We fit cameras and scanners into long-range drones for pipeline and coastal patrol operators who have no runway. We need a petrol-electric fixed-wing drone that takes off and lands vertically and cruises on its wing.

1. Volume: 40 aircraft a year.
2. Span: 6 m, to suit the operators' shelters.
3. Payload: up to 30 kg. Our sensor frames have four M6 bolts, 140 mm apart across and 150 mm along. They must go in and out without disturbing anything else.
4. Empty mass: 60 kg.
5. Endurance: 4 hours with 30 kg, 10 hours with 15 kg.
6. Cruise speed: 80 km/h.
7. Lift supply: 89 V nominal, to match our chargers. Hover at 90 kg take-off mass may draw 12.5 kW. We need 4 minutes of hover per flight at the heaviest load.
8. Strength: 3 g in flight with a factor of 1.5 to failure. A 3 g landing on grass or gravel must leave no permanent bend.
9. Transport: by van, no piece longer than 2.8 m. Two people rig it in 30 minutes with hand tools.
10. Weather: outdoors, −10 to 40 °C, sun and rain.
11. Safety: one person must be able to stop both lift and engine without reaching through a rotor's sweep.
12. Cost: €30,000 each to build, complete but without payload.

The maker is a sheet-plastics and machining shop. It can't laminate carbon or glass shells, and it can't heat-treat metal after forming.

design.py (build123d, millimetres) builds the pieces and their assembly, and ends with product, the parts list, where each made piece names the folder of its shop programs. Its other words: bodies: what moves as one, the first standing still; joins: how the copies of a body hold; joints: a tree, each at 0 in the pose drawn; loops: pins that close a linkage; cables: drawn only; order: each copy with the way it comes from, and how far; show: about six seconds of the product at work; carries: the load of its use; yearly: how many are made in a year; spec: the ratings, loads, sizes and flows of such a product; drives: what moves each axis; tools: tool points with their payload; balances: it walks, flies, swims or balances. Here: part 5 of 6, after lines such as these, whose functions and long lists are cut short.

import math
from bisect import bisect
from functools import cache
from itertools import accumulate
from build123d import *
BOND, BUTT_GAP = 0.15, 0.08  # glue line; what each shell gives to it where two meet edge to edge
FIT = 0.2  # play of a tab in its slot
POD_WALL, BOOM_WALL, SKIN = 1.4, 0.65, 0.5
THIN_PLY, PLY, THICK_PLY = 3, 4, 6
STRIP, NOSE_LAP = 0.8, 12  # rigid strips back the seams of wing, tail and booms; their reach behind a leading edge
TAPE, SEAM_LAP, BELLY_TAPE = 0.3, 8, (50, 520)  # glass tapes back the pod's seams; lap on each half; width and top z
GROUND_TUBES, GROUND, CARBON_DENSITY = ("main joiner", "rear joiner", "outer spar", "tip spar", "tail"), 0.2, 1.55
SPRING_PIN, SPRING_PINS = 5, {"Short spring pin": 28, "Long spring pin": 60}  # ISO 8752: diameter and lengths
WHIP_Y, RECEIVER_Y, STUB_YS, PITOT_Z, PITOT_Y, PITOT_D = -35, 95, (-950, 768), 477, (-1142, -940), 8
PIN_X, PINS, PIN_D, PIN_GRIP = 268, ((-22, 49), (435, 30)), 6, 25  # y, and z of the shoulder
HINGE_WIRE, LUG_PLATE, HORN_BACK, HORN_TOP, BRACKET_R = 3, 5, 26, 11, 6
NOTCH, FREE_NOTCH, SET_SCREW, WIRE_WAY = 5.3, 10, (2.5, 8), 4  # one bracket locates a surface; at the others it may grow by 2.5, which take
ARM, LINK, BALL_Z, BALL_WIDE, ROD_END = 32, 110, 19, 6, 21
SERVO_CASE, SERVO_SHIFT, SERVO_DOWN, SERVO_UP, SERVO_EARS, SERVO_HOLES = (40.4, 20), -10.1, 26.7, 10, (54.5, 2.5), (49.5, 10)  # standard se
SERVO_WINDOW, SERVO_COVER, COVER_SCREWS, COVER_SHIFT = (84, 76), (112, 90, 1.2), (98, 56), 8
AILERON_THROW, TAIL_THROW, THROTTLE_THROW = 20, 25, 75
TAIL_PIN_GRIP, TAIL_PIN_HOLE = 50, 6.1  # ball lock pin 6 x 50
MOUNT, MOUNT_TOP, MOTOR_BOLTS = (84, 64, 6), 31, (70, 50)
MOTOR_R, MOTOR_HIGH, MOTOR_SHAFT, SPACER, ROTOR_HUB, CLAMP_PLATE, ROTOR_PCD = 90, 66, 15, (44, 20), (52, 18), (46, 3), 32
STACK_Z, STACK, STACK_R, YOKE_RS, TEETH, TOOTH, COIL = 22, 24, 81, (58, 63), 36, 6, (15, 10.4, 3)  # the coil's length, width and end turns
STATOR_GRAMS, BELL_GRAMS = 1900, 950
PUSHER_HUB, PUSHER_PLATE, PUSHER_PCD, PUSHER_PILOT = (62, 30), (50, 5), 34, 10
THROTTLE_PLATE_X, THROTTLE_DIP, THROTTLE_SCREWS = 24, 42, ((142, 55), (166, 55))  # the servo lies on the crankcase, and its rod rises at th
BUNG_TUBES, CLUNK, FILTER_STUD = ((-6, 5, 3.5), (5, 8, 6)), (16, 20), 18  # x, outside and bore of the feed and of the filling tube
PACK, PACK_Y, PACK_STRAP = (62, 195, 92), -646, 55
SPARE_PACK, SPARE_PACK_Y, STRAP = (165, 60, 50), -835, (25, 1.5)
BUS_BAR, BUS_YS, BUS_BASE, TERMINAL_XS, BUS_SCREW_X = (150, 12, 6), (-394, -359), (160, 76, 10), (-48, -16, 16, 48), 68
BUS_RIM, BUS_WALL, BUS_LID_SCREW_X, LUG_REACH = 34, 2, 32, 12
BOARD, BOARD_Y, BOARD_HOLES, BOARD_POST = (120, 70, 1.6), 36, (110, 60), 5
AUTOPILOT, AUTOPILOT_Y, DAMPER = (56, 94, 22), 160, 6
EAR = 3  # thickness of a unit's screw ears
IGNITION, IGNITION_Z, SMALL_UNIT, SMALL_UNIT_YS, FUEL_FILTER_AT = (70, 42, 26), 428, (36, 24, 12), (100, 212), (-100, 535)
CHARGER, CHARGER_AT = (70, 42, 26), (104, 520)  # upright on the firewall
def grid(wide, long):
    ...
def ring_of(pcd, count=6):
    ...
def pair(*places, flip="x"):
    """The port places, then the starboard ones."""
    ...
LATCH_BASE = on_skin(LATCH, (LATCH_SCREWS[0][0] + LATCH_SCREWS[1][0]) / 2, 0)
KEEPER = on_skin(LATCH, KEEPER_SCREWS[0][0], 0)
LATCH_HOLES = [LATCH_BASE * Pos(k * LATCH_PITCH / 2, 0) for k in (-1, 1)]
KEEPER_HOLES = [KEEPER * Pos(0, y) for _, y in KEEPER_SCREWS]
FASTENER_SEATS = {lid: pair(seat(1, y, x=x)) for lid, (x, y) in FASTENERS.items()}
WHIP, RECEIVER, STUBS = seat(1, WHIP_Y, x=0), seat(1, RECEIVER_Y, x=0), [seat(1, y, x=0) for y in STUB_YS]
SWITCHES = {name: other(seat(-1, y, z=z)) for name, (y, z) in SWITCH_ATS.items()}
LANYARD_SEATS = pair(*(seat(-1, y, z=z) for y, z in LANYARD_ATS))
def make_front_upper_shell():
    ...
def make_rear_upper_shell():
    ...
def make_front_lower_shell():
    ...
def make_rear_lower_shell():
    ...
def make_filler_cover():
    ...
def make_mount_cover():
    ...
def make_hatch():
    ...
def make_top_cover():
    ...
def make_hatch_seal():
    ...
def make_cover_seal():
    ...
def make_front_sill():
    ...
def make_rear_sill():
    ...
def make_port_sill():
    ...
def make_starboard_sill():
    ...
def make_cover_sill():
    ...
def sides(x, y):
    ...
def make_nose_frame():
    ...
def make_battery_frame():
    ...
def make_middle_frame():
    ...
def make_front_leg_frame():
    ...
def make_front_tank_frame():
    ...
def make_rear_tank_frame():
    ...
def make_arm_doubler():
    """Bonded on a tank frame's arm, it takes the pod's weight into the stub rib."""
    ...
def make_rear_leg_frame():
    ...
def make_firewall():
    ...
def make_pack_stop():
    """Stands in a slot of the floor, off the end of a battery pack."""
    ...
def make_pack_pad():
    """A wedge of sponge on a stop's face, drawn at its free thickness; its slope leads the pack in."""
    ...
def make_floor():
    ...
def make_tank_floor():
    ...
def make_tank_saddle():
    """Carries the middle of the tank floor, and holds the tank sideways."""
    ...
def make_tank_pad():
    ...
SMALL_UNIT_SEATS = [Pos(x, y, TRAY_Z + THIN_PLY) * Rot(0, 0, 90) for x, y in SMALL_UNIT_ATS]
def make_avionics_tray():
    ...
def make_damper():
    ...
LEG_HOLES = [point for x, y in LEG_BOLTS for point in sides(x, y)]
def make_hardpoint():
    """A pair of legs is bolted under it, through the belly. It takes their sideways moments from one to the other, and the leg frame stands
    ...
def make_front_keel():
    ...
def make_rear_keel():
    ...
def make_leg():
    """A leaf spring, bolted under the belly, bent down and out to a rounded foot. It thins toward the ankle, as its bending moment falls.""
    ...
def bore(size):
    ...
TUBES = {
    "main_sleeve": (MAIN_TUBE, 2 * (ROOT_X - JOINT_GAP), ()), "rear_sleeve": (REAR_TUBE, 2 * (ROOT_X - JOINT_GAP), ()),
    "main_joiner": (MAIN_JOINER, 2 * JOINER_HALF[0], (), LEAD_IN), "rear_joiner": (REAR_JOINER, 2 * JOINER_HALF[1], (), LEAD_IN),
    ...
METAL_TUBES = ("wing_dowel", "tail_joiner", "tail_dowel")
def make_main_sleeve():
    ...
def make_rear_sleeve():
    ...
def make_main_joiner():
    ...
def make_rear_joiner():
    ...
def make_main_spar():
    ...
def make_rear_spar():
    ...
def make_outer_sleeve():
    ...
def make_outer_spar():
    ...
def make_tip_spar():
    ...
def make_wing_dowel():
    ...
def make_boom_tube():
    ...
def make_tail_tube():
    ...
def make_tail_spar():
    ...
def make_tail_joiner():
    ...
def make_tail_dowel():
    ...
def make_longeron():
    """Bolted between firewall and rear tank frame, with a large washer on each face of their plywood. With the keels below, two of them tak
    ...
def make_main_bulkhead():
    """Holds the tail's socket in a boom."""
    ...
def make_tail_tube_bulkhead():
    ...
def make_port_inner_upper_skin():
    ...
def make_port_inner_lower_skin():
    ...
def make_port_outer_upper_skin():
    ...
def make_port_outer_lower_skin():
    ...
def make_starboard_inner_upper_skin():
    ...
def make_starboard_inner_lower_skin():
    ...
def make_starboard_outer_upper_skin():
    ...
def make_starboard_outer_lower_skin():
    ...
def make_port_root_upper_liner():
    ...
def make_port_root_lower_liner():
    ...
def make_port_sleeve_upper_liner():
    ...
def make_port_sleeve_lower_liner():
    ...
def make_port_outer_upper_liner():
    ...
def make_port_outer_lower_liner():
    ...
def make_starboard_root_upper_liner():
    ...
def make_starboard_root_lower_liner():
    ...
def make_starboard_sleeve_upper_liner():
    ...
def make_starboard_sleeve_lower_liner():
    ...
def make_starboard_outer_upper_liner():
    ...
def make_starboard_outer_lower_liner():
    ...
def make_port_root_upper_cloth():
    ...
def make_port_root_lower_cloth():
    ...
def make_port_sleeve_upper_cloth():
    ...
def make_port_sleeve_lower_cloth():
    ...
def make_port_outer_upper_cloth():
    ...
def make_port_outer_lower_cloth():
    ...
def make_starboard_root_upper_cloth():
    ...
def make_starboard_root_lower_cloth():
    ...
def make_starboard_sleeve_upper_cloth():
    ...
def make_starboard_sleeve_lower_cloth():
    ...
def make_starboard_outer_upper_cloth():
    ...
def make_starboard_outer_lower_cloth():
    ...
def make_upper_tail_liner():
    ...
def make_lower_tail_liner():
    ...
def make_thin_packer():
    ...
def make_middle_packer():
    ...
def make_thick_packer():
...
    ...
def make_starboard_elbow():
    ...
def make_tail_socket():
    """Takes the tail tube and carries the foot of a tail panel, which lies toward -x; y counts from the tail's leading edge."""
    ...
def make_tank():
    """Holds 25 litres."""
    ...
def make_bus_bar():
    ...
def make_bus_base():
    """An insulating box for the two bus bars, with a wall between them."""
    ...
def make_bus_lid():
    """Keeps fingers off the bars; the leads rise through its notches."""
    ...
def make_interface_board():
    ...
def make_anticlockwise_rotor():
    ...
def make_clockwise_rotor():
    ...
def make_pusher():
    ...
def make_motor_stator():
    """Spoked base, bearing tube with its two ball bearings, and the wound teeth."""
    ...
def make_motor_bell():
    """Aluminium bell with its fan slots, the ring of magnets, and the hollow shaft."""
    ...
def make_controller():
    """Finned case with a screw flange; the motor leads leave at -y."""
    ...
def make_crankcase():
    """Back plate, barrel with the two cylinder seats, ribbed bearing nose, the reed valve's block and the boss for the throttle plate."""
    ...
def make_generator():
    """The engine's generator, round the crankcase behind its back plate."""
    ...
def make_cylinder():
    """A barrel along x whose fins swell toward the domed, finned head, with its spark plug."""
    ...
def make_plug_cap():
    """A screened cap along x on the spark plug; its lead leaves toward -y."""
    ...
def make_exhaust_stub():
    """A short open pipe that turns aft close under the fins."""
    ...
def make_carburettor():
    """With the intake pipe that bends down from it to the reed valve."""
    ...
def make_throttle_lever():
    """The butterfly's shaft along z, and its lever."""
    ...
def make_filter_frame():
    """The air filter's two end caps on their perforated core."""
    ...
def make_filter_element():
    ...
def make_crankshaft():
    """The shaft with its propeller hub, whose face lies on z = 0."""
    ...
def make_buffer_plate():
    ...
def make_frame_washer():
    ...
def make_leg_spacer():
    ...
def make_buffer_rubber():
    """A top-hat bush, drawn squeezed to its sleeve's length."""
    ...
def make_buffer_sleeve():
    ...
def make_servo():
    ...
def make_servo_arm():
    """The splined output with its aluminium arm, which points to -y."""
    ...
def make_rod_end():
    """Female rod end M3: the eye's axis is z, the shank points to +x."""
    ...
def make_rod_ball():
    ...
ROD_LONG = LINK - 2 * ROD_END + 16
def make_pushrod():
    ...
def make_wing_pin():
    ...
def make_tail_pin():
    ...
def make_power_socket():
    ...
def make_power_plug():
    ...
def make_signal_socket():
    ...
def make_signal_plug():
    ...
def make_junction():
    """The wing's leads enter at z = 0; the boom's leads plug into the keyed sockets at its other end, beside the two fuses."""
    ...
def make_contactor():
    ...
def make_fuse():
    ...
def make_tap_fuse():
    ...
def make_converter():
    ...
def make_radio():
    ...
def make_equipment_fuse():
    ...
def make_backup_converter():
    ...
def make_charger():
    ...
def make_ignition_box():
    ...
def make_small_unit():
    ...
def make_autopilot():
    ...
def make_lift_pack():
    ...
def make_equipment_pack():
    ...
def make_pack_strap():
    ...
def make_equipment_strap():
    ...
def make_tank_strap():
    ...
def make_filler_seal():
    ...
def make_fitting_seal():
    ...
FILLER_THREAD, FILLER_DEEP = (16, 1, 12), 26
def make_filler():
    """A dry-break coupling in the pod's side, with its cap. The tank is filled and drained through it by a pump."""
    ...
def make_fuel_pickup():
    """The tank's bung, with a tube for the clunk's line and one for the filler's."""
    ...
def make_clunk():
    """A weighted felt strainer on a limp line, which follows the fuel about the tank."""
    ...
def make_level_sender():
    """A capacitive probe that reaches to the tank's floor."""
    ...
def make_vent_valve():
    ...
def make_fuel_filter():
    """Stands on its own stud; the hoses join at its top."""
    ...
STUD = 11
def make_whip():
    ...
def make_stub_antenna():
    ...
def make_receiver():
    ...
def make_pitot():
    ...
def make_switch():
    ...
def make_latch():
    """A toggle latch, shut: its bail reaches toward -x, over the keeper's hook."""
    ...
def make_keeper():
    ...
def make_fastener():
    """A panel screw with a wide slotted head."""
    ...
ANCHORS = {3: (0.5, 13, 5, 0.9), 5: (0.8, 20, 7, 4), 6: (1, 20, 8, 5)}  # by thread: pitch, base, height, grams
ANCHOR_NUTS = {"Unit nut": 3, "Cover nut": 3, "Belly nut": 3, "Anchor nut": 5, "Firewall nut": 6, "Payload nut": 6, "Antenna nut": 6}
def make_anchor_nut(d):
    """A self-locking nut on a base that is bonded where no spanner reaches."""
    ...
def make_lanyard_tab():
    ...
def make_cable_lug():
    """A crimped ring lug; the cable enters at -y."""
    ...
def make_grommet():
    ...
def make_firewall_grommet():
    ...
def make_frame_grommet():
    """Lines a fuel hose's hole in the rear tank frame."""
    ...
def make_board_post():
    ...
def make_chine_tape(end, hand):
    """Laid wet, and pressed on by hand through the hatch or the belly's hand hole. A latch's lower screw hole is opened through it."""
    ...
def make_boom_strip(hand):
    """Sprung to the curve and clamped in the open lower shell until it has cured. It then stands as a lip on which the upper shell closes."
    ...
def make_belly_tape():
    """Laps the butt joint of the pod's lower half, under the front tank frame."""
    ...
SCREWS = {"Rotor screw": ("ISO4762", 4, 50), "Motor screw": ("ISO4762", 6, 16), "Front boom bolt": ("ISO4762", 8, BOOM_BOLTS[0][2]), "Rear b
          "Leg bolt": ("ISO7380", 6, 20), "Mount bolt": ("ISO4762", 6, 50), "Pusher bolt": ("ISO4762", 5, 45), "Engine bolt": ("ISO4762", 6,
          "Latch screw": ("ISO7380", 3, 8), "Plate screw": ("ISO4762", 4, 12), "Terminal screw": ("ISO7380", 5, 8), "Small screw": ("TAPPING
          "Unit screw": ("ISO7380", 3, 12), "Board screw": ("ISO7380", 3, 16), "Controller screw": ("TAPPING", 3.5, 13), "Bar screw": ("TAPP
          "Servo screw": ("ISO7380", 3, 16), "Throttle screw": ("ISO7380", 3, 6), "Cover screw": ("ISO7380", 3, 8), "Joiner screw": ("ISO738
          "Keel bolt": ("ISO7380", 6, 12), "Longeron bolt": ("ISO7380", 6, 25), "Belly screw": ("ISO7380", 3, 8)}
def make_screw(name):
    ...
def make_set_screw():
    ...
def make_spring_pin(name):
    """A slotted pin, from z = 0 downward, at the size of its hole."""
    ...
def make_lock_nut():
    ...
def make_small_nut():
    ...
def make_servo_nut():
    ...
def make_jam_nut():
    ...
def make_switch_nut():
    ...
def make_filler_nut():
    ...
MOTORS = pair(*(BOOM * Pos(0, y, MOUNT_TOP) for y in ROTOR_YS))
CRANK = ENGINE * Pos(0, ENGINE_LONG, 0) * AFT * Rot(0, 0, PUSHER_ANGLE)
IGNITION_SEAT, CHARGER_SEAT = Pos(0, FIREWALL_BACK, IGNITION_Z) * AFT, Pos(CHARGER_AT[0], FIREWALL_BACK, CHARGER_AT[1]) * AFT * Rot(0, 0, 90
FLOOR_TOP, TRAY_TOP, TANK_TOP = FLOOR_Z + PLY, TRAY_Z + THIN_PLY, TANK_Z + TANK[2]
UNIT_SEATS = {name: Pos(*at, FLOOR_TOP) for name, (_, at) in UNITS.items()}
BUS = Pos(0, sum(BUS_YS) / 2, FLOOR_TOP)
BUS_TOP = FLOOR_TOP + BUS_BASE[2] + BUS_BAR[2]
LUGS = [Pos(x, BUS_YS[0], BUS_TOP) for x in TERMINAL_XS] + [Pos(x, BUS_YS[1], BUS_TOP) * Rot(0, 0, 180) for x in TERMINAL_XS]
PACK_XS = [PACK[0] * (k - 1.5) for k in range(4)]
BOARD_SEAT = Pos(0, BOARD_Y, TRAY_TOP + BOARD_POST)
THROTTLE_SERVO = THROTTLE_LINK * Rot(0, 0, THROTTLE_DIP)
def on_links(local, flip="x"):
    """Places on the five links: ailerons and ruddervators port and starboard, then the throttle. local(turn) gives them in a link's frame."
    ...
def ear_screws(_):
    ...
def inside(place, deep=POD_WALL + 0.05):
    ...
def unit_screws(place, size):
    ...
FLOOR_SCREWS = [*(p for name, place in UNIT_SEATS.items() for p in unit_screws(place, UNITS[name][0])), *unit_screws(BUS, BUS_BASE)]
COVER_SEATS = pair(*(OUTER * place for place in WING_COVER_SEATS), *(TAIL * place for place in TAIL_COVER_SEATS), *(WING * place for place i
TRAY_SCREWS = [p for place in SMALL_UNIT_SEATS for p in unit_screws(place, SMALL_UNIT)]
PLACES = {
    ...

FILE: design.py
    "Lift pack": [Pos(x, PACK_Y, FLOOR_TOP) for x in PACK_XS], "Pack strap": [Pos(0, PACK_Y + k * PACK_STRAP, FLOOR_TOP) for k in (-1, 1)],
    "Equipment pack": [Pos(0, SPARE_PACK_Y, FLOOR_TOP)], "Equipment strap": [Pos(0, SPARE_PACK_Y, FLOOR_TOP) * Rot(0, 0, 90)],
    **{name.capitalize(): [place] for name, place in UNIT_SEATS.items()},
    "Bus base": [BUS], "Bus lid": [BUS * Pos(0, 0, BUS_RIM + BUS_WALL / 2)], "Bus bar": [Pos(0, y, BUS_TOP - BUS_BAR[2] / 2) for y in BUS_YS], "Cable lug": LUGS, "Terminal screw": [place * Pos(0, 0, 2) for place in LUGS],
    "Interface board": [BOARD_SEAT], "Board post": [BOARD_SEAT * Pos(x, y, -BOARD_POST) for x, y in grid(*BOARD_HOLES)],
    "Board screw": [BOARD_SEAT * Pos(x, y, BOARD[2]) for x, y in grid(*BOARD_HOLES)],
    "Damper": [Pos(0, AUTOPILOT_Y, TRAY_TOP + DAMPER / 2)], "Autopilot": [Pos(0, AUTOPILOT_Y, TRAY_TOP + DAMPER)],
    **{name: [place] for name, place in zip(("Airspeed sensor", "Control receiver", "Ignition converter"), SMALL_UNIT_SEATS)},
    "Servo screw": on_links(ear_screws)[:16], "Throttle screw": [THROTTLE_SERVO * Pos(x, y, SERVO_EARS[1]) for x, y in servo_holes()], "Servo nut": [inside(place, SERVO_EARS[1] + THICK_PLY) for place in on_links(ear_screws)[:16]],
    "Cover screw": [place * Pos(0, 0, FIT + SERVO_COVER[2]) for place in COVER_SEATS], "Cover nut": [inside(place, SKIN + 0.1) for place in COVER_SEATS],
    "Small screw": [*unit_screws(IGNITION_SEAT, IGNITION), *unit_screws(CHARGER_SEAT, CHARGER), *(BUS * Pos(x, y, BUS_RIM + BUS_WALL) for x, y in sides(BUS_LID_SCREW_X, 0))],
    "Bar screw": [Pos(x, y, BUS_TOP) for v in BUS_YS for x, y in sides(BUS_SCREW_X, v)],
    "Unit screw": FLOOR_SCREWS + TRAY_SCREWS,
    "Unit nut": [*(inside(place, EAR + PLY) for place in FLOOR_SCREWS), *(inside(place, EAR + THIN_PLY) for place in TRAY_SCREWS),
                 *(inside(BOARD_SEAT * Pos(x, y), BOARD_POST + THIN_PLY) for x, y in grid(*BOARD_HOLES))],
    "Whip": [WHIP], "Stub antenna": STUBS, "Receiver": [RECEIVER], "Pitot": [Pos(0, PITOT_Y[1], PITOT_Z) * Rot(90, 0, 0)],
    **{name: [place * Pos(0, 0, -POD_WALL - 0.35)] for name, place in SWITCHES.items()}, "Switch nut": list(SWITCHES.values()),
    "Latch": pair(LATCH_BASE, flip="y"), "Keeper": pair(KEEPER, flip="y"), "Lanyard tab": [*LANYARD_SEATS[:2], *(place * Rot(0, 0, 180) for place in LANYARD_SEATS[2:])],
    "Latch screw": [place * Pos(0, 0, 1.2) for place in (*pair(*LATCH_HOLES), *pair(*KEEPER_HOLES), *LANYARD_SEATS)],
    "Small nut": [inside(place, POD_WALL + 0.15) for place in (*pair(*LATCH_HOLES), *pair(*KEEPER_HOLES), *LANYARD_SEATS)],
    "Fastener": [*FASTENER_SEATS["hatch"], *FASTENER_SEATS["cover"]],
    "Anchor nut": [inside(place, 2 * POD_WALL + BOND + 0.3) for place in (*FASTENER_SEATS["hatch"], *FASTENER_SEATS["cover"])],
}


def placed(piece, name):
    return [place * piece for place in PLACES[name]]


if __name__ == "__main__":
    assembly = Compound(children=[
        *placed(make_front_lower_shell(), "Front lower shell"),  # Front lower shell
        *placed(make_rear_lower_shell(), "Rear lower shell"),  # Rear lower shell
        *placed(make_front_upper_shell(), "Front upper shell"),  # Front upper shell
        *placed(make_rear_upper_shell(), "Rear upper shell"),  # Rear upper shell
        *placed(make_hatch(), "Hatch"),  # Hatch
        *placed(make_top_cover(), "Top cover"),  # Top cover
        *placed(make_filler_cover(), "Filler cover"),  # Filler cover
        *placed(make_mount_cover(), "Mount cover"),  # Mount cover
        *placed(make_screw("Belly screw"), "Belly screw"),  # Belly screw
        *placed(make_anchor_nut(ANCHOR_NUTS["Belly nut"]), "Belly nut"),  # Belly nut
        *placed(make_hatch_seal(), "Hatch seal"),  # Hatch seal
        *placed(make_cover_seal(), "Cover seal"),  # Cover seal
        *placed(make_belly_tape(), "Belly tape"),  # Belly tape
        *placed(make_chine_tape("front", 1), "Port front tape"),  # Port front tape
        *placed(make_chine_tape("rear", 1), "Port rear tape"),  # Port rear tape
        *placed(make_chine_tape("front", -1), "Starboard front tape"),  # Starboard front tape
        *placed(make_chine_tape("rear", -1), "Starboard rear tape"),  # Starboard rear tape
        *placed(make_front_sill(), "Front sill"),  # Front sill
        *placed(make_rear_sill(), "Rear sill"),  # Rear sill
        *placed(make_port_sill(), "Port sill"),  # Port sill
        *placed(make_starboard_sill(), "Starboard sill"),  # Starboard sill
        *placed(make_cover_sill(), "Cover sill"),  # Cover sill
        *placed(make_nose_frame(), "Nose frame"),  # Nose frame
        *placed(make_battery_frame(), "Battery frame"),  # Battery frame
        *placed(make_middle_frame(), "Middle frame"),  # Middle frame
        *placed(make_front_leg_frame(), "Front leg frame"),  # Front leg frame
        *placed(make_rear_leg_frame(), "Rear leg frame"),  # Rear leg frame
        *placed(make_firewall(), "Firewall"),  # Firewall
        *placed(make_front_tank_frame(), "Front tank frame"),  # Front tank frame
        *placed(make_rear_tank_frame(), "Rear tank frame"),  # Rear tank frame
        *placed(make_arm_doubler(), "Arm doubler"),  # Arm doubler
        *placed(make_tank_pad(), "Tank pad"),  # Tank pad
        *placed(make_floor(), "Floor"),  # Floor
        *placed(make_tank_floor(), "Tank floor"),  # Tank floor
        *placed(make_avionics_tray(), "Avionics tray"),  # Avionics tray
        *placed(make_tank_saddle(), "Tank saddle"),  # Tank saddle
        *placed(make_pack_stop(), "Pack stop"),  # Pack stop
        *placed(make_pack_pad(), "Pack pad"),  # Pack pad
        *placed(make_hardpoint(), "Hardpoint"),  # Hardpoint
        *placed(make_front_keel(), "Front keel"),  # Front keel
        *placed(make_rear_keel(), "Rear keel"),  # Rear keel
        *placed(make_screw("Keel bolt"), "Keel bolt"),  # Keel bolt
        *placed(make_longeron(), "Longeron"),  # Longeron
        *placed(make_frame_washer(), "Frame washer"),  # Frame washer
        *placed(make_screw("Longeron bolt"), "Longeron bolt"),  # Longeron bolt
        *placed(make_leg_spacer(), "Leg spacer"),  # Leg spacer

        *placed(make_leg(), "Leg"),  # Leg
        *placed(make_screw("Leg bolt"), "Leg bolt"),  # Leg bolt
        *placed(make_stub_rib(), "Stub rib"),  # Stub rib
        *placed(make_lifting_eye(), "Lifting eye"),  # Lifting eye
        *placed(make_main_sleeve(), "Main sleeve"),  # Main sleeve
        *placed(make_rear_sleeve(), "Rear sleeve"),  # Rear sleeve
        *placed(make_main_joiner(), "Main joiner"),  # Main joiner
        *placed(make_rear_joiner(), "Rear joiner"),  # Rear joiner
        *placed(make_tie_bar(), "Tie bar"),  # Tie bar
        *placed(make_pin_bush(), "Pin bush"),  # Pin bush
        *placed(make_wing_pin(), "Wing pin"),  # Wing pin
        *placed(make_tongue(), "Tongue"),  # Tongue
        *placed(make_power_socket(), "Power socket"),  # Power socket
        *placed(make_power_plug(), "Power plug"),  # Power plug
        *placed(make_port_inner_upper_skin(), "Port inner upper skin"),  # Port inner upper skin
        *placed(make_port_inner_lower_skin(), "Port inner lower skin"),  # Port inner lower skin
        *placed(make_starboard_inner_upper_skin(), "Starboard inner upper skin"),  # Starboard inner upper skin
        *placed(make_starboard_inner_lower_skin(), "Starboard inner lower skin"),  # Starboard inner lower skin
        *placed(make_port_outer_upper_skin(), "Port outer upper skin"),  # Port outer upper skin
        *placed(make_port_outer_lower_skin(), "Port outer lower skin"),  # Port outer lower skin
        *placed(make_port_tip(), "Port tip"),  # Port tip
        *placed(make_port_servo_cover(), "Port servo cover"),  # Port servo cover
        *placed(make_starboard_outer_upper_skin(), "Starboard outer upper skin"),  # Starboard outer upper skin
        *placed(make_starboard_outer_lower_skin(), "Starboard outer lower skin"),  # Starboard outer lower skin
        *placed(make_starboard_tip(), "Starboard tip"),  # Starboard tip
        *placed(make_starboard_servo_cover(), "Starboard servo cover"),  # Starboard servo cover
        *placed(make_port_root_upper_liner(), "Port root upper liner"),  # Port root upper liner
        *placed(make_port_root_lower_liner(), "Port root lower liner"),  # Port root lower liner
        *placed(make_port_sleeve_upper_liner(), "Port sleeve upper liner"),  # Port sleeve upper liner
        *placed(make_port_sleeve_lower_liner(), "Port sleeve lower liner"),  # Port sleeve lower liner
        *placed(make_port_outer_upper_liner(), "Port outer upper liner"),  # Port outer upper liner
        *placed(make_port_outer_lower_liner(), "Port outer lower liner"),  # Port outer lower liner
        *placed(make_port_junction_cover(), "Port junction cover"),  # Port junction cover
        *placed(make_starboard_root_upper_liner(), "Starboard root upper liner"),  # Starboard root upper liner
        *placed(make_starboard_root_lower_liner(), "Starboard root lower liner"),  # Starboard root lower liner
        *placed(make_starboard_sleeve_upper_liner(), "Starboard sleeve upper liner"),  # Starboard sleeve upper liner
        *placed(make_starboard_sleeve_lower_liner(), "Starboard sleeve lower liner"),  # Starboard sleeve lower liner
        *placed(make_starboard_outer_upper_liner(), "Starboard outer upper liner"),  # Starboard outer upper liner
        *placed(make_starboard_outer_lower_liner(), "Starboard outer lower liner"),  # Starboard outer lower liner
        *placed(make_starboard_junction_cover(), "Starboard junction cover"),  # Starboard junction cover
        *placed(make_port_root_upper_cloth(), "Port root upper cloth"),  # Port root upper cloth
        *placed(make_port_root_lower_cloth(), "Port root lower cloth"),  # Port root lower cloth
        *placed(make_port_sleeve_upper_cloth(), "Port sleeve upper cloth"),  # Port sleeve upper cloth
        *placed(make_port_sleeve_lower_cloth(), "Port sleeve lower cloth"),  # Port sleeve lower cloth
        *placed(make_port_outer_upper_cloth(), "Port outer upper cloth"),  # Port outer upper cloth
        *placed(make_port_outer_lower_cloth(), "Port outer lower cloth"),  # Port outer lower cloth
        *placed(make_starboard_root_upper_cloth(), "Starboard root upper cloth"),  # Starboard root upper cloth
        *placed(make_starboard_root_lower_cloth(), "Starboard root lower cloth"),  # Starboard root lower cloth
        *placed(make_starboard_sleeve_upper_cloth(), "Starboard sleeve upper cloth"),  # Starboard sleeve upper cloth
        *placed(make_starboard_sleeve_lower_cloth(), "Starboard sleeve lower cloth"),  # Starboard sleeve lower cloth
        *placed(make_starboard_outer_upper_cloth(), "Starboard outer upper cloth"),  # Starboard outer upper cloth
        *placed(make_starboard_outer_lower_cloth(), "Starboard outer lower cloth"),  # Starboard outer lower cloth
        *placed(make_port_inner_nose_strip(), "Port inner nose strip"),  # Port inner nose strip
        *placed(make_port_outer_nose_strip(), "Port outer nose strip"),  # Port outer nose strip
        *placed(make_starboard_inner_nose_strip(), "Starboard inner nose strip"),  # Starboard inner nose strip
        *placed(make_starboard_outer_nose_strip(), "Starboard outer nose strip"),  # Starboard outer nose strip
        *placed(make_thin_packer(), "Thin packer"),  # Thin packer
        *placed(make_middle_packer(), "Middle packer"),  # Middle packer
        *placed(make_thick_packer(), "Thick packer"),  # Thick packer
        *placed(make_main_spar(), "Main spar"),  # Main spar
        *placed(make_rear_spar(), "Rear spar"),  # Rear spar
        *placed(make_main_bulkhead(), "Main bulkhead"),  # Main bulkhead
        *placed(make_root_rib(), "Root rib"),  # Root rib
        *placed(make_spar_hub(), "Spar hub"),  # Spar hub
        *placed(make_spring_pin("Short spring pin"), "Short spring pin"),  # Short spring pin
        *placed(make_spring_pin("Long spring pin"), "Long spring pin"),  # Long spring pin
        *placed(make_first_inner_rib(), "First inner rib"),  # First inner rib
        *placed(make_second_inner_rib(), "Second inner rib"),  # Second inner rib
        *placed(make_boom_rib(), "Boom rib"),  # Boom rib
        *placed(make_sleeve_rib(), "Sleeve rib"),  # Sleeve rib
        *placed(make_end_rib(), "End rib"),  # End rib
        *placed(make_outer_sleeve(), "Outer sleeve"),  # Outer sleeve
        *placed(make_outer_spar(), "Outer spar"),  # Outer spar
        *placed(make_tip_spar(), "Tip spar"),  # Tip spar
        *placed(make_spar_collar(), "Spar collar"),  # Spar collar
        *placed(make_screw("Spar screw"), "Spar screw"),  # Spar screw
        *placed(make_wing_dowel(), "Wing dowel"),  # Wing dowel
        *placed(make_signal_socket(), "Signal socket"),  # Signal socket
        *placed(make_signal_plug(), "Signal plug"),  # Signal plug
        *placed(make_joint_rib(), "Joint rib"),  # Joint rib
        *placed(make_servo_rib(), "Servo rib"),  # Servo rib
        *placed(make_first_outer_rib(), "First outer rib"),  # First outer rib
        *placed(make_second_outer_rib(), "Second outer rib"),  # Second outer rib
        *placed(make_third_outer_rib(), "Third outer rib"),  # Third outer rib
        *placed(make_last_outer_rib(), "Last outer rib"),  # Last outer rib
        *placed(make_aileron_web(), "Aileron web"),  # Aileron web
        *placed(make_aileron(), "Aileron"),  # Aileron
        *placed(make_aileron_wire(), "Aileron wire"),  # Aileron wire
        *placed(make_hinge_bracket(), "Hinge bracket"),  # Hinge bracket
        *placed(make_horn(), "Horn"),  # Horn
        *placed(make_set_screw(), "Set screw"),  # Set screw
        *placed(make_servo(), "Servo"),  # Servo
        *placed(make_servo_arm(), "Servo arm"),  # Servo arm
        *placed(make_rod_ball(), "Rod ball"),  # Rod ball
        *placed(make_rod_end(), "Rod end"),  # Rod end
        *placed(make_pushrod(), "Pushrod"),  # Pushrod
        *placed(make_jam_nut(), "Jam nut"),  # Jam nut
        *placed(make_screw("Link screw"), "Link screw"),  # Link screw
        *placed(make_boom_tube(), "Boom tube"),  # Boom tube
        *placed(make_port_upper_boom_shell(), "Port upper boom shell"),  # Port upper boom shell
        *placed(make_starboard_upper_boom_shell(), "Starboard upper boom shell"),  # Starboard upper boom shell
        *placed(make_lower_boom_shell(), "Lower boom shell"),  # Lower boom shell
        *placed(make_boom_strip(1), "Left boom strip"),  # Left boom strip
        *placed(make_boom_strip(-1), "Right boom strip"),  # Right boom strip
        *placed(make_boom_lug(), "Boom lug"),  # Boom lug
        *placed(make_screw("Front boom bolt"), "Front boom bolt"),  # Front boom bolt
        *placed(make_screw("Rear boom bolt"), "Rear boom bolt"),  # Rear boom bolt
        *placed(make_motor_mount(), "Motor mount"),  # Motor mount
        *placed(make_cradle(), "Cradle"),  # Cradle
        *placed(make_junction(), "Junction"),  # Junction
        *placed(make_grommet(), "Grommet"),  # Grommet
        *placed(make_controller(), "Controller"),  # Controller
        *placed(make_screw("Controller screw"), "Controller screw"),  # Controller screw
        *placed(make_motor_stator(), "Motor stator"),  # Motor stator
        *placed(make_motor_bell(), "Motor bell"),  # Motor bell
        *placed(make_screw("Motor screw"), "Motor screw"),  # Motor screw
        *placed(make_rotor_spacer(), "Rotor spacer"),  # Rotor spacer
        *placed(make_clockwise_rotor(), "Clockwise rotor"),  # Clockwise rotor
        *placed(make_anticlockwise_rotor(), "Anticlockwise rotor"),  # Anticlockwise rotor
        *placed(make_rotor_plate(), "Rotor plate"),  # Rotor plate
        *placed(make_screw("Rotor screw"), "Rotor screw"),  # Rotor screw
        *placed(make_tail_tube(), "Tail tube"),  # Tail tube
        *placed(make_tail_tube_bulkhead(), "Tail tube bulkhead"),  # Tail tube bulkhead
        *placed(make_tail_pin(), "Tail pin"),  # Tail pin
        *placed(make_tail_socket(), "Tail socket"),  # Tail socket
        *placed(make_port_elbow(), "Port elbow"),  # Port elbow
        *placed(make_starboard_elbow(), "Starboard elbow"),  # Starboard elbow
        *placed(make_tail_joiner(), "Tail joiner"),  # Tail joiner
        *placed(make_screw("Joiner screw"), "Joiner screw"),  # Joiner screw
        *placed(make_tail_dowel(), "Tail dowel"),  # Tail dowel
        *placed(make_upper_tail_skin(), "Upper tail skin"),  # Upper tail skin
        *placed(make_lower_tail_skin(), "Lower tail skin"),  # Lower tail skin
        *placed(make_upper_tail_liner(), "Upper tail liner"),  # Upper tail liner
        *placed(make_lower_tail_liner(), "Lower tail liner"),  # Lower tail liner
        *placed(make_tail_nose_strip(), "Tail nose strip"),  # Tail nose strip
        *placed(make_tail_servo_cover(), "Tail servo cover"),  # Tail servo cover
        *placed(make_tail_spar(), "Tail spar"),  # Tail spar
        *placed(make_tail_rib(), "Tail rib"),  # Tail rib
        *placed(make_tail_servo_rib(), "Tail servo rib"),  # Tail servo rib
        *placed(make_tail_web(), "Tail web"),  # Tail web
        *placed(make_ruddervator(), "Ruddervator"),  # Ruddervator
        *placed(make_ruddervator_wire(), "Ruddervator wire"),  # Ruddervator wire
        *placed(make_buffer_plate(), "Buffer plate"),  # Buffer plate
        *placed(make_buffer_rubber(), "Buffer rubber"),  # Buffer rubber
        *placed(make_buffer_sleeve(), "Buffer sleeve"),  # Buffer sleeve
        *placed(make_screw("Mount bolt"), "Mount bolt"),  # Mount bolt
        *placed(make_standoff(), "Standoff"),  # Standoff
        *placed(make_screw("Engine bolt"), "Engine bolt"),  # Engine bolt
        *placed(make_anchor_nut(ANCHOR_NUTS["Firewall nut"]), "Firewall nut"),  # Firewall nut
        *placed(make_firewall_grommet(), "Firewall grommet"),  # Firewall grommet
        *placed(make_frame_grommet(), "Frame grommet"),  # Frame grommet
        *placed(make_lock_nut(), "Lock nut"),  # Lock nut
        *placed(make_anchor_nut(ANCHOR_NUTS["Antenna nut"]), "Antenna nut"),  # Antenna nut
        *placed(make_anchor_nut(ANCHOR_NUTS["Payload nut"]), "Payload nut"),  # Payload nut
        *placed(make_crankcase(), "Crankcase"),  # Crankcase
        *placed(make_generator(), "Generator"),  # Generator
        *placed(make_crankshaft(), "Crankshaft"),  # Crankshaft
        *placed(make_cylinder(), "Cylinder"),  # Cylinder
        *placed(make_plug_cap(), "Plug cap"),  # Plug cap
        *placed(make_exhaust_stub(), "Exhaust stub"),  # Exhaust stub
        *placed(make_carburettor(), "Carburettor"),  # Carburettor
        *placed(make_filter_frame(), "Filter frame"),  # Filter frame
        *placed(make_filter_element(), "Filter element"),  # Filter element
        *placed(make_throttle_lever(), "Throttle lever"),  # Throttle lever
        *placed(make_throttle_plate(), "Throttle plate"),  # Throttle plate
        *placed(make_screw("Plate screw"), "Plate screw"),  # Plate screw
        *placed(make_pusher(), "Pusher"),  # Pusher
        *placed(make_pusher_plate(), "Pusher plate"),  # Pusher plate
        *placed(make_screw("Pusher bolt"), "Pusher bolt"),  # Pusher bolt
        *placed(make_ignition_box(), "Ignition box"),  # Ignition box
        *placed(make_charger(), "Charger"),  # Charger
        *placed(make_fuel_filter(), "Fuel filter"),  # Fuel filter
        *placed(make_tank(), "Tank"),  # Tank
        *placed(make_tank_strap(), "Tank strap"),  # Tank strap
        *placed(make_filler(), "Filler"),  # Filler
        *placed(make_filler_nut(), "Filler nut"),  # Filler nut
        *placed(make_vent_valve(), "Vent valve"),  # Vent valve
        *placed(make_fuel_pickup(), "Fuel pickup"),  # Fuel pickup
        *placed(make_clunk(), "Clunk"),  # Clunk
        *placed(make_level_sender(), "Level sender"),  # Level sender
        *placed(make_filler_seal(), "Filler seal"),  # Filler seal
        *placed(make_fitting_seal(), "Fitting seal"),  # Fitting seal
        *placed(make_lift_pack(), "Lift pack"),  # Lift pack
        *placed(make_pack_strap(), "Pack strap"),  # Pack strap
        *placed(make_equipment_pack(), "Equipment pack"),  # Equipment pack
        *placed(make_equipment_strap(), "Equipment strap"),  # Equipment strap
        *placed(make_contactor(), "Contactor"),  # Contactor
        *placed(make_fuse(), "Fuse"),  # Fuse
        *placed(make_tap_fuse(), "Tap fuse"),  # Tap fuse
        *placed(make_converter(), "Converter"),  # Converter
        *placed(make_radio(), "Radio"),  # Radio
        *placed(make_equipment_fuse(), "Equipment fuse"),  # Equipment fuse
        *placed(make_backup_converter(), "Backup converter"),  # Backup converter
        *placed(make_bus_base(), "Bus base"),  # Bus base
        *placed(make_bus_lid(), "Bus lid"),  # Bus lid
        *placed(make_bus_bar(), "Bus bar"),  # Bus bar
        *placed(make_cable_lug(), "Cable lug"),  # Cable lug
        *placed(make_screw("Terminal screw"), "Terminal screw"),  # Terminal screw
        *placed(make_interface_board(), "Interface board"),  # Interface board
        *placed(make_board_post(), "Board post"),  # Board post
        *placed(make_screw("Board screw"), "Board screw"),  # Board screw
        *placed(make_damper(), "Damper"),  # Damper
        *placed(make_autopilot(), "Autopilot"),  # Autopilot
        *placed(make_small_unit(), "Airspeed sensor"),  # Airspeed sensor
        *placed(make_small_unit(), "Control receiver"),  # Control receiver
        *placed(make_small_unit(), "Ignition converter"),  # Ignition converter
        *placed(make_screw("Servo screw"), "Servo screw"),  # Servo screw
        *placed(make_screw("Throttle screw"), "Throttle screw"),  # Throttle screw
        *placed(make_servo_nut(), "Servo nut"),  # Servo nut
        *placed(make_screw("Cover screw"), "Cover screw"),  # Cover screw
        *placed(make_anchor_nut(ANCHOR_NUTS["Cover nut"]), "Cover nut"),  # Cover nut
        *placed(make_screw("Small screw"), "Small screw"),  # Small screw
        *placed(make_screw("Bar screw"), "Bar screw"),  # Bar screw
        *placed(make_screw("Unit screw"), "Unit screw"),  # Unit screw
        *placed(make_anchor_nut(ANCHOR_NUTS["Unit nut"]), "Unit nut"),  # Unit nut
        *placed(make_whip(), "Whip"),  # Whip
        *placed(make_stub_antenna(), "Stub antenna"),  # Stub antenna
        *placed(make_receiver(), "Receiver"),  # Receiver
        *placed(make_pitot(), "Pitot"),  # Pitot
        *placed(make_switch(), "Stop switch"),  # Stop switch
        *placed(make_switch(), "Arming switch"),  # Arming switch
        *placed(make_switch(), "Ignition switch"),  # Ignition switch
        *placed(make_switch_nut(), "Switch nut"),  # Switch nut
        *placed(make_latch(), "Latch"),  # Latch
        *placed(make_keeper(), "Keeper"),  # Keeper
        *placed(make_lanyard_tab(), "Lanyard tab"),  # Lanyard tab
        *placed(make_screw("Latch screw"), "Latch screw"),  # Latch screw
        *placed(make_small_nut(), "Small nut"),  # Small nut
        *placed(make_fastener(), "Fastener"),  # Fastener
        *placed(make_anchor_nut(ANCHOR_NUTS["Anchor nut"]), "Anchor nut"),  # Anchor nut
    ])


# ---------------------------------------------------------------- the product

def of(name, *numbers):
    """Copies of a piece by number, or all of them."""
    return [f"{name}-{k}" for k in numbers or range(1, len(PLACES[name]) + 1)]


def side_of(name, side):
    """The port (0) or starboard (1) half of a piece's copies."""
    half = len(PLACES[name]) // 2
    return of(name)[side * half:(side + 1) * half]


def place_of(copy):
    name, _, number = copy.rpartition("-")
    return PLACES[name][int(number) - 1]


def xyz(vector, hand=1):
    x, y, z = vector
    return [round(hand * x, 4), round(y, 4), round(z, 4)]


def at(frame, *point):
    return (frame * Pos(*point)).position


def toward(frame, *way):
    return at(frame, *way) - frame.position


def thread(d, pitch, start, end, male=False):
    return {"male": male, "d": d, "pitch": pitch, "from": list(start), "to": list(end)}


WHITE, BLACK, CARBON = "#d9dddc paint", "#17171a paint", "#2c2b2e plastic"
METAL_RIBS = ("Stub rib", "Root rib", "Boom rib", "Sleeve rib", "End rib")
# The paint is two-pack polyurethane, inside and out, which petrol does not attack; the firewall's is intumescent, and so is the mastic that fills its grommets round hose and leads. All other plywood is sealed with epoxy varnish.
MADE = {
    ("ASA", WHITE): ["Hatch", "Filler cover", "Aileron", "Ruddervator", *(name for name in PLACES if name.endswith((" skin", " shell")))],
    ("ASA", "white plastic"): [name for name in PLACES if name.endswith(" nose strip")],
    ("PA12", WHITE): ["Tail socket", *(name for name in PLACES if name.endswith((" tip", " elbow", " cover", " sill")) and name != "Filler cover")],
    ("PA12", "dark grey plastic"): ["Cradle", "Bus base"],
    ("plywood", "plywood"): ["Floor", "Pack stop", "Tank floor", "Tank saddle", "Avionics tray", "Aileron web", "Tail web",
                             *(name for name in PLACES if name.endswith((" frame", " rib", " bulkhead")) and name not in (*METAL_RIBS, "Filter frame"))],
    ("fabric", "#dfe3d2 fabric"): [name for name in PLACES if name.endswith(" cloth")],
    ("plywood", WHITE): ["Firewall"], ("foam", "white foam"): [name for name in PLACES if name.endswith((" liner", " packer"))],
    ("aluminium 7075-T6", "#1d1d20 anodised aluminium"): [*(name.replace("_", " ").capitalize() for name in METAL_TUBES), *METAL_RIBS, "Spar hub", "Arm doubler",
                                                          "Boom lug", "Motor mount", "Spar collar", "Rotor plate", "Pusher plate"],
    ("aluminium 7075-T6", "aluminium"): ["Hardpoint", "Front keel", "Rear keel", "Longeron", "Rotor spacer", "Standoff", "Pin bush", "Tongue", "Tie bar", "Hinge bracket", "Throttle plate"],
    ("aluminium 7075-T6", "red anodised aluminium"): ["Horn"],
    ("aluminium 7075-T6", WHITE): ["Lifting eye", "Leg"],
    ("stainless steel 304", "stainless steel"): ["Aileron wire", "Ruddervator wire"],
    ("HDPE", "white plastic"): ["Tank"], ("copper", "copper"): ["Bus bar"], ("PC", "clear"): ["Bus lid"], ("foam", "black foam"): ["Damper"], ("FR4", "green"): ["Interface board"]}


def bought(what, material, finish, grams, *threads, **more):
    return {"bought": what, "material": material, "finish": finish, "grams": grams, **({"threads": list(threads)} if threads else {}), **more}


def carbon_tube(size, long, *_):
    """A length of stock tube, weighed by its section."""
    outside = math.ceil(size[0])
    return bought(f"roll-wrapped high-modulus carbon tube {outside} x {bore(size):.0f}{', ground' * (outside != size[0])}, {long:.0f} long", "carbon fibre", "#1d1d20 plastic",
                  round(math.pi * (size[0] - size[1]) * size[1] * long * CARBON_DENSITY / 1000))


MOTOR_RATED, MOTOR_PEAK = 18, 22
MOTOR = f"brushless outrunner lift motor 180 x 66, stator {2 * STACK_R} x {STACK}, 40 KV, 24S, 7.5 kW, {MOTOR_RATED} N m continuous, {MOTOR_PEAK} N m peak"
TWIN = "two-stroke flat twin petrol engine 170 cc, 10.5 kW at 7500 rpm, with carburettor, air filter, exhaust stubs, speed and head temperature sensors and 140 W generator"
SERVO, BALL_JOINT = "servo standard 40 x 20, 12 V, metal gears, 3.2 N m, with 32 mm arm", "female rod end M3, bore 3"
TAPE_GRAMS = {"Belly": 16, "front": 6, "rear": 1.5}
ANTENNA_STUD = thread(6, 1, (0, 0, 0), (0, 0, -STUD), True)
ARM_THREAD = thread(3, 0.5, (0, -ARM, BALL_Z - BALL_WIDE / 2), (0, -ARM, BALL_Z - BALL_WIDE / 2 - LUG_PLATE))
BOUGHT = {
    **{name.replace("_", " ").capitalize(): carbon_tube(*sizes) for name, sizes in TUBES.items() if name not in METAL_TUBES},
    "Motor stator": bought(MOTOR, "aluminium", BLACK, STATOR_GRAMS, *(thread(6, 1, (x, y, 0), (x, y, 12)) for x, y in grid(*MOTOR_BOLTS))),
    "Motor bell": bought(MOTOR, "aluminium", BLACK, BELL_GRAMS, *(thread(4, 0.7, (x, y, MOTOR_HIGH), (x, y, MOTOR_HIGH - 12)) for x, y in ring_of(ROTOR_PCD))),
    "Controller": bought("brushless motor speed controller 24S 110 V 120 A with CAN telemetry, finned case", "aluminium", "#56525c anodised aluminium", 480),
    "Clockwise rotor": bought("carbon propeller 48 x 17.5 inch, clockwise", "carbon fibre", CARBON, 330),
    "Anticlockwise rotor": bought("carbon propeller 48 x 17.5 inch, anticlockwise", "carbon fibre", CARBON, 330),
    "Pusher": bought("carbon pusher propeller 33 x 16 inch", "carbon fibre", "#1c2f78 paint", 300),
    "Crankcase": bought(TWIN, "aluminium", "#8d9094 paint", 1200, *(thread(4, 0.7, (THROTTLE_PLATE_X - 3, y, z), (THROTTLE_PLATE_X - 15, y, z)) for y, z in THROTTLE_SCREWS)),
    "Crankshaft": bought(TWIN, "steel", "steel", 1100, *(thread(5, 0.8, (x, y, 0), (x, y, -14)) for x, y in ring_of(PUSHER_PCD))),
    "Cylinder": bought(TWIN, "aluminium", "#2a2a2d paint", 700), "Carburettor": bought(TWIN, "aluminium", BLACK, 260),
    "Exhaust stub": bought(TWIN, "stainless steel 304", "blackened steel", 30), "Plug cap": bought(TWIN, "stainless steel 304", "stainless steel", 20),
    "Throttle lever": bought(TWIN, "aluminium", "aluminium", 12, thread(3, 0.5, (0, -ARM, 0), (0, -ARM, -LUG_PLATE))),
    "Generator": bought(TWIN, "aluminium", BLACK, 450),
    "Charger": bought("generator regulator and 6S charger, 140 W, current limited", "aluminium", "aluminium", 160),
    "Filter frame": bought(TWIN, "PA6", "black plastic", 70), "Filter element": bought(TWIN, "pleated cotton gauze", "#c07888 plastic", 20),
    "Ignition box": bought("capacitor discharge ignition for two cylinders, 7.4 V 6 W, with speed and head temperature output", "aluminium", "aluminium", 170),
    "Buffer plate": bought("snubbing washer 25 x 6.4 x 2", "zinc steel", "zinc steel", 7.2), "Buffer sleeve": bought("steel spacer sleeve 10 x 6.4 x 30", "zinc steel", "zinc steel", 10.8),
    "Frame washer": bought("large washer ISO 7093 M6", "zinc steel", "zinc steel", 2.8), "Leg spacer": bought("aluminium spacer 14 x 6.4 x 2", "aluminium", "aluminium", 0.7),
    "Buffer rubber": bought("top-hat isolator bush 25 x 12, spigot 14, bore 10", "rubber CR", "black rubber", 6),
    **{name: bought(f"slotted spring pin ISO 8752 {SPRING_PIN} x {long}, heavy duty", "spring steel", "oiled spring steel", round(0.093 * long, 1)) for name, long in SPRING_PINS.items()},
    **{name: bought("woven glass seam tape, laid in methacrylate adhesive", "glass fibre", "#dfe3d2 fabric", TAPE_GRAMS[name.split()[-2]], flexible=True)
       for name in PLACES if name.endswith(" tape")},
    **{f"{hand} boom strip": bought(f"extruded ASA bonding strip {2 * SEAM_LAP} x {STRIP}, crowned", "ASA", "white plastic", 31, flexible=True) for hand in ("Left", "Right")},
    "Pack pad": bought("self-adhesive EPDM sponge wedge strip 20 x 6, 50 long", "foam", "black foam", 0.8),
    "Tank pad": bought("self-adhesive closed-cell nitrile sponge pad 30 x 30 x 6, fuel resistant", "rubber NBR", "black rubber", 1.2),
    **{name: bought("self-adhesive sponge sealing strip, EPDM", "foam", "black foam", grams) for name, grams in (("Hatch seal", 3), ("Cover seal", 1))},
    "Servo": bought(SERVO, "aluminium", BLACK, 60), "Servo arm": bought(SERVO, "aluminium", "red anodised aluminium", 6, ARM_THREAD),
    "Rod end": bought(BALL_JOINT, "zinc steel", "zinc steel", 4.5, thread(3, 0.5, (ROD_END, 0, 0), (ROD_END - 10, 0, 0))), "Rod ball": bought(BALL_JOINT, "bearing steel", "chrome", 1.5),
    "Pushrod": {"bought": f"ROD M3x{ROD_LONG}"},
    "Wing pin": bought(f"ball lock pin 6 x {PIN_GRIP}, button handle", "stainless steel 304", BLACK, 16), "Tail pin": bought(f"ball lock pin 6 x {TAIL_PIN_GRIP}, button handle", "stainless steel 304", BLACK, 22),
    "Power socket": bought("keyed connector socket, 2 x 200 A and 10 signal contacts 5 A", "PA6", "black plastic", 45),
    "Power plug": bought("keyed connector plug, 2 x 200 A and 10 signal contacts 5 A", "PA6", "black plastic", 45),
    "Signal socket": bought("keyed connector socket, 3 pins 5 A", "PA6", "black plastic", 5), "Signal plug": bought("keyed connector plug, 3 pins 5 A", "PA6", "black plastic", 5),
    "Junction": bought("plug-in fuse block 125 V, two branches with 100 A fuses, and signal contacts", "PA6", "black plastic", 120),
    "Lift pack": bought("lithium polymer battery pack 12S 44.4 V 8500 mAh 25C, with protection, thermistor and keyed plug", "lithium cells", "#2b3f73 plastic", 2050),
    "Equipment pack": bought("lithium polymer battery pack 6S 22.2 V 8000 mAh, with protection, thermistor and keyed plug", "lithium cells", "#2b3f73 plastic", 950),
    "Pack strap": bought("cam buckle strap 25 x 900", "webbing", "black fabric", 32, flexible=True), "Equipment strap": bought("cam buckle strap 25 x 400", "webbing", "black fabric", 17, flexible=True),
    "Tank strap": bought("cam buckle strap 25 x 1300", "webbing", "black fabric", 44, flexible=True),
    "Contactor": bought("DC contactor 120 V 400 A with precharge, coil 12 V 3 W", "PA6", "black plastic", 260),
    "Fuse": bought("fuse 125 V 300 A in a holder, with a CAN monitor of voltage, current and four thermistors", "PA6", "black plastic", 90),
    "Tap fuse": bought("cartridge fuse 250 V DC 5 A, 6.3 x 32, breaking 10 kA, in a holder with lid", "PA6", "black plastic", 14),
    "Equipment fuse": bought("blade fuse 32 V 15 A in a holder with lid", "PA6", "black plastic", 15),
    "Converter": bought("step-down converter 18-72 V to 12 V 20 A, current limited, ideal-diode output", "aluminium", "aluminium", 170),
    "Backup converter": bought("isolated step-down converter 60-120 V to 11.5 V 15 A, input fuse, ideal-diode output", "aluminium", "aluminium", 100),
    "Radio": bought("data link radio 12 V 8 W", "aluminium", BLACK, 130),
    "Autopilot": bought("autopilot with inertial sensors, compass and barometer, 9-60 V 5 W, 3.3 V logic on its servo, relay and sense lines", "aluminium", "#b85a1c anodised aluminium", 110),
    "Airspeed sensor": bought("differential pressure sensor module 5 V", "ABS", "black plastic", 12), "Control receiver": bought("remote control receiver 5 V with two stop outputs, for a hand-held transmitter with a guarded stop switch", "ABS", "black plastic", 14),
    "Ignition converter": bought("isolated step-down converter 12 V to 7.4 V 1.5 A", "ABS", "black plastic", 18),

    "Cable lug": bought("crimp ring terminal M5, 16 mm2", "copper", "tin", 8), "Board post": bought("nylon spacer sleeve 6 x 3.2 x 5", "PA6", "white plastic", 0.1),
    "Whip": bought("whip antenna 310 mm, stud mount", "TPU", "black plastic", 45, ANTENNA_STUD), "Stub antenna": bought("helical satellite antenna, stud mount", "ABS", "black plastic", 35, ANTENNA_STUD),
    "Receiver": bought("satellite receiver with compass, 5 V, stud mount", "ABS", "black plastic", 50, ANTENNA_STUD), "Pitot": bought("pitot-static tube 8 x 200", "aluminium", "aluminium", 16),
    **{name: bought(f"sealed toggle switch M12, locking lever, on-off, {poles}, 10 A", "PA6", "chrome", 25, thread(12, 0.75, (0, 0, 0), (0, 0, 11), True))
       for name, poles in zip(SWITCHES, ("DPST", "SPST", "SPST"))},
    "Switch nut": bought("panel nut M12 x 0.75", "brass", "chrome", 1.2, thread(12, 0.75, (0, 0, 0), (0, 0, 2.5))),
    "Latch": bought("toggle latch 45 x 19, wire bail, stainless", "stainless steel 304", "stainless steel", 8), "Keeper": bought("catch plate for a toggle latch, stainless", "stainless steel 304", "stainless steel", 2),
    "Fastener": bought("panel screw M5 x 12, head 28", "stainless steel 304", "stainless steel", 9, thread(5, 0.8, (0, 0, 0), (0, 0, -12), True)),
    **{name: bought(f"bond-on self-locking anchor nut M{d}", "stainless steel 304", "stainless steel", ANCHORS[d][3], thread(d, ANCHORS[d][0], (0, 0, 0), (0, 0, ANCHORS[d][2])))
       for name, d in ANCHOR_NUTS.items()},
    "Lanyard tab": bought("lanyard tab with crimp sleeve", "stainless steel 304", BLACK, 2),
    "Filler": bought("dry-break fuel coupling with cap, panel mount M16 x 1, 6 mm barb", "aluminium", "aluminium", 18, thread(*FILLER_THREAD[:2], (0, 0, 0), (0, 0, -FILLER_THREAD[2]), True)),
    "Filler nut": bought("panel nut M16 x 1", "aluminium", "aluminium", 1, thread(*FILLER_THREAD[:2], (0, 0, 0), (0, 0, 3))),
    "Fuel pickup": bought("push-in fuel tank bung 25 with two tubes", "PA6", "red plastic", 18), "Clunk": bought("felt fuel clunk 16", "brass", "brass", 18),
    "Level sender": bought("push-in capacitive fuel level sender, 5 V", "aluminium", "aluminium", 25),
    "Vent valve": bought("push-in tank vent valve", "brass", "brass", 10),
    "Filler seal": bought("fuel tank bush for a 30 mm hole, 25 mm stem", "rubber NBR", "black rubber", 3),
    "Fitting seal": bought("fuel tank bush for a 14 mm hole, 10 mm stem", "rubber NBR", "black rubber", 1),
    "Fuel filter": bought("fuel filter, stud mount M6", "aluminium", "aluminium", 28, thread(6, 1, (0, 0, 0), (0, 0, -FILTER_STUD), True)),
    "Lock nut": {"bought": "ISO7040 M6"}, "Small nut": {"bought": "ISO10511 M3"}, "Servo nut": {"bought": "ISO10511 M3"},
    "Set screw": {"bought": f"ISO4026 M{SET_SCREW[0]}x{SET_SCREW[1]}"}, "Jam nut": {"bought": "ISO4032 M3"}, "Grommet": bought("easy-fit rubber grommet for a 12 mm hole, bore 8, 1.5 mm panel", "rubber NBR", "black rubber", 0.9),
    "Firewall grommet": bought("easy-fit rubber grommet for a 16 mm hole, 9 mm panel", "rubber NBR", "black rubber", 2),
    "Frame grommet": bought("easy-fit rubber grommet for a 14 mm hole, bore 10, 6 mm panel", "rubber NBR", "black rubber", 1.5),
    **{name: {"bought": f"{standard} {'M' * (standard != 'TAPPING')}{d}x{long}"} for name, (standard, d, long) in SCREWS.items()}}
pieces = {**{name: {"folder": name.lower().replace(" ", "_"), "material": material, "finish": finish} for (material, finish), names in MADE.items() for name in names}, **BOUGHT}

# Bodies, joints and drives
#   Hover at 90 kg takes 222 N a rotor: 12.3 N m at 2,100 rpm. At 22 N m, 92 A, a rotor gives 400 N at 2,800 rpm, 1.8 times the weight in all.
#   Payload and fuel share 38 kg: 30 kg with 8 kg of fuel, or a full tank with 19 kg. At those 107 kg it draws 180 A, the front motors give 15.8 of their steady 18 N m, and 1.5 times the weight is in hand.
#   At 18 N m a motor's air gap carries 18 kPa and its copper 9 A/mm2, in the rotor's wash.
#   The 33 x 16 pusher gives 305 N at rest at 4,400 rpm, 195 N at 80 km/h and 180 N at 95 km/h and 4,980 rpm, where level flight takes 75 N: it climbs at 2.5 m/s.
#   The engine is started on the ground from outside.
#   The airframe is drawn for a limit of 3 g, with a factor of 1.5. The 7075 ribs, which yield at 500 MPa, see 170 MPa at 3 g and 270 MPa under the booms' full yaw couple.
#   At 107 kg and 4.5 g the main joiner sees 520 MPa, the main spar 370, the outer spar 390 and the tip spar 460, of the carbon tubes' 750.
#   The upper skin is strained 0.08 per cent for each g at the root and 0.11 over the tip spar. With its inner cloth the sandwich stays smooth to about 0.35 per cent, past the limit load.
#   The firewall is bolted to two longerons above and tenoned on the rear keels below, so the engine's thrust and weight go to the rear tank frame and the spar sleeves without the shell.
#   A landing that drags 400 N at a pair of feet puts 133 N m into their hardpoint, and 65 MPa into the two keels that pass it to the next frames.
#   The rotors' middle is at y 152 and the neutral point near y 320. The aircraft balances at y 185 empty, 165 with 2 kg and a full tank, 75 with 30 kg and 8 kg of fuel.
HANDS = ("Port", "Starboard")
ROTOR_NAMES = [f"{hand.lower()} {end} rotor" for hand in HANDS for end in ("front", "rear")]
BLADES = ["Clockwise rotor-1", "Anticlockwise rotor-1", "Anticlockwise rotor-2", "Clockwise rotor-2"]
LINK_NAMES = [f"{hand.lower()} {surface}" for surface in ("aileron", "ruddervator") for hand in HANDS] + ["throttle"]
WORKED = [[f"{surface}-{side + 1}", f"{surface} wire-{side + 1}", f"Horn-{2 * k + side + 1}", f"Set screw-{2 * k + side + 1}"]
          for k, surface in enumerate(("Aileron", "Ruddervator")) for side in (0, 1)] + [of("Throttle lever")]
THROWS = [[-AILERON_THROW, AILERON_THROW]] * 2 + [[-TAIL_THROW, TAIL_THROW]] * 2 + [[0, THROTTLE_THROW]]
bodies, joints, loops, drives = {"airframe": of("Front lower shell")}, [], [], []


def hinge(name, on, place, **more):
    joints.append({"name": name, "type": "hinge", "on": on, "moves": name, "at": xyz(place.position), "axis": xyz(toward(place, 0, 0, 1)), **more})


for k, name in enumerate(ROTOR_NAMES, 1):
    bodies[name] = [f"Motor bell-{k}", f"Rotor spacer-{k}", BLADES[k - 1], f"Rotor plate-{k}", *of("Rotor screw")[6 * k - 6:6 * k]]
    hinge(name, "airframe", MOTORS[k - 1])
    drives.append({"joint": name, "by": [f"Motor stator-{k}", f"Motor bell-{k}"], "rated": MOTOR_RATED, "peak": MOTOR_PEAK, "speed": 2800 * 6})
bodies["pusher"] = [*of("Crankshaft"), *of("Pusher"), *of("Pusher plate"), *of("Pusher bolt")]
hinge("pusher", "airframe", CRANK)
drives.append({"joint": "pusher", "by": ["Crankcase-1", "Crankshaft-1"], "rated": 13.3, "peak": 14.5, "speed": 5000 * 6})
for k, (name, worked, throw) in enumerate(zip(LINK_NAMES, WORKED, THROWS), 1):
    near, far = 2 * k - 1, 2 * k
    bodies[name] = [*worked, f"Rod ball-{far}", f"Link screw-{far}"]
    bodies[f"{name} servo"] = [f"Servo arm-{k}", f"Rod ball-{near}", f"Link screw-{near}"]
    bodies[f"{name} rod"] = [f"Pushrod-{k}", *of("Rod end", near, far), *of("Jam nut", near, far)]
    arm, ball, far_ball = (place_of(copy) for copy in (f"Servo arm-{k}", f"Rod ball-{near}", f"Rod ball-{far}"))
    hinge(f"{name} servo", "airframe", arm, range=throw)
    hinge(name, "airframe", Pos(far_ball.position - ball.position) * arm, range=throw)
    hinge(f"{name} rod", f"{name} servo", ball)
    loops.append({"between": [f"{name} rod", name], "at": xyz(far_ball.position), "axis": xyz(toward(arm, 0, 0, 1))})
    drives.append({"joint": f"{name} servo", "by": [f"Servo-{k}", f"Servo arm-{k}"], "rated": 1.1, "peak": 3.2, "speed": 400})

# Joins
#   Tongues, collars, plugs and anchor nuts are bonded with their pins, screws or mates in place, so that they line up.
#   Screws in tapped metal go in with thread locker, and the hoses have spring clamps; neither is drawn or listed
joins = []


def join(how, firsts, seconds):
    joins.extend([a, b, how] for a in firsts for b in seconds)


def named(*names):
    return [copy for name in names for copy in of(name)]


REAR_FRAMES, BAY_FRAMES = named("Front tank frame", "Rear tank frame", "Rear leg frame", "Firewall"), named("Battery frame", "Middle frame", "Front leg frame")
join("glue", of("Front lower shell"), named("Rear lower shell", "Front upper shell", "Rear upper shell", "Nose frame") + BAY_FRAMES + of("Hardpoint", 1))
join("glue", of("Rear lower shell"), of("Rear upper shell") + REAR_FRAMES[1:] + of("Hardpoint", 2))
join("glue", of("Belly tape"), named("Front lower shell", "Rear lower shell", "Front tank frame"))
join("glue", named("Port front tape", "Starboard front tape"), named("Front lower shell", "Front upper shell", "Rear upper shell"))
join("glue", named("Port rear tape", "Starboard rear tape"), named("Rear lower shell", "Rear upper shell"))
join("glue", of("Hatch seal"), of("Hatch"))
join("glue", of("Cover seal"), of("Top cover"))
join("glue", of("Front tank frame"), of("Arm doubler", 1, 3) + of("Tank pad", 1, 2))
join("glue", of("Rear tank frame"), of("Arm doubler", 2, 4) + of("Tank pad", 3, 4) + of("Frame washer", 5, 6))
join("glue", of("Tank saddle"), of("Tank pad", 5, 6))
join("glue", of("Main sleeve"), of("Tank pad", 7, 8))
join("rests", of("Clunk"), of("Tank"))
join("glue", of("Front upper shell"), named("Rear upper shell", "Nose frame", "Front sill", "Port sill", "Starboard sill"))
join("glue", of("Rear upper shell"), REAR_FRAMES + named("Rear sill", "Port sill", "Starboard sill", "Cover sill", "Stub rib"))
join("glue", of("Floor"), BAY_FRAMES + named("Front tank frame", "Pack stop"))
join("glue", of("Tank saddle"), named("Tank floor", "Rear lower shell"))
join("glue", named("Front tank frame", "Rear tank frame"), named("Tank floor", "Avionics tray", "Stub rib"))
join("glue", of("Stub rib"), named("Main sleeve", "Rear sleeve", "Tie bar"))
join("glue", of("Front keel"), named("Middle frame", "Front leg frame", "Front tank frame"))
join("glue", of("Rear keel"), REAR_FRAMES[1:])
join("glue", of("Rear lower shell"), of("Belly nut"))
for k, spacer in enumerate(of("Leg spacer")):
    join("glue", [spacer], of("Hardpoint", 1 + k // len(LEG_HOLES)))
for stop, pad in zip(of("Pack stop"), of("Pack pad")):
    join("glue", [stop], [pad])
join("glue", of("Pitot"), of("Nose frame"))
join("glue", of("Rear sill"), of("Anchor nut", 1, 2))
join("glue", of("Cover sill"), of("Anchor nut", 3, 4))
join("glue", of("Damper"), named("Avionics tray", "Autopilot"))
join("glue", of("Floor"), of("Unit nut")[:len(FLOOR_SCREWS)] + of("Payload nut"))
join("glue", of("Avionics tray"), of("Unit nut")[len(FLOOR_SCREWS):])
join("glue", of("Firewall"), of("Firewall nut") + of("Frame washer", 7, 8))
join("snap", of("Firewall"), of("Firewall grommet"))
join("snap", of("Rear tank frame"), of("Frame grommet"))
join("snap", of("Rear lower shell"), of("Grommet", 3))
for shell, anchor in zip(named("Rear upper shell", "Rear upper shell", "Top cover"), of("Antenna nut")):
    join("glue", [shell], [anchor])
for seal, fitting in zip(named("Filler seal", "Fitting seal"), named("Fuel pickup", "Vent valve", "Level sender")):
    join("snap", [seal], ["Tank-1", fitting])
for k in range(1, 5):
    join("snap", of("Wing pin", k), of("Tongue", k))
    join("glue", of("Pin bush", k), of("Tie bar", 2 - k % 2))
for k in (1, 2):
    join("snap", of("Tail pin", k), of("Boom tube", k))
    join("snap", of("Grommet", k), of("Boom tube", k))
    join("snap", of("Latch", k), of("Keeper", k))
join("tie", of("Tank strap"), of("Tank"))
join("tie", of("Pack strap"), of("Lift pack", 1, 4))
join("tie", of("Equipment strap"), of("Equipment pack"))
INNER_RIBS = ["Root rib", "First inner rib", "Second inner rib", "Boom rib", "Sleeve rib", "End rib"]
OUTER_RIBS = ["Joint rib", "First outer rib", "Second outer rib", "Third outer rib", "Servo rib", "Last outer rib"]
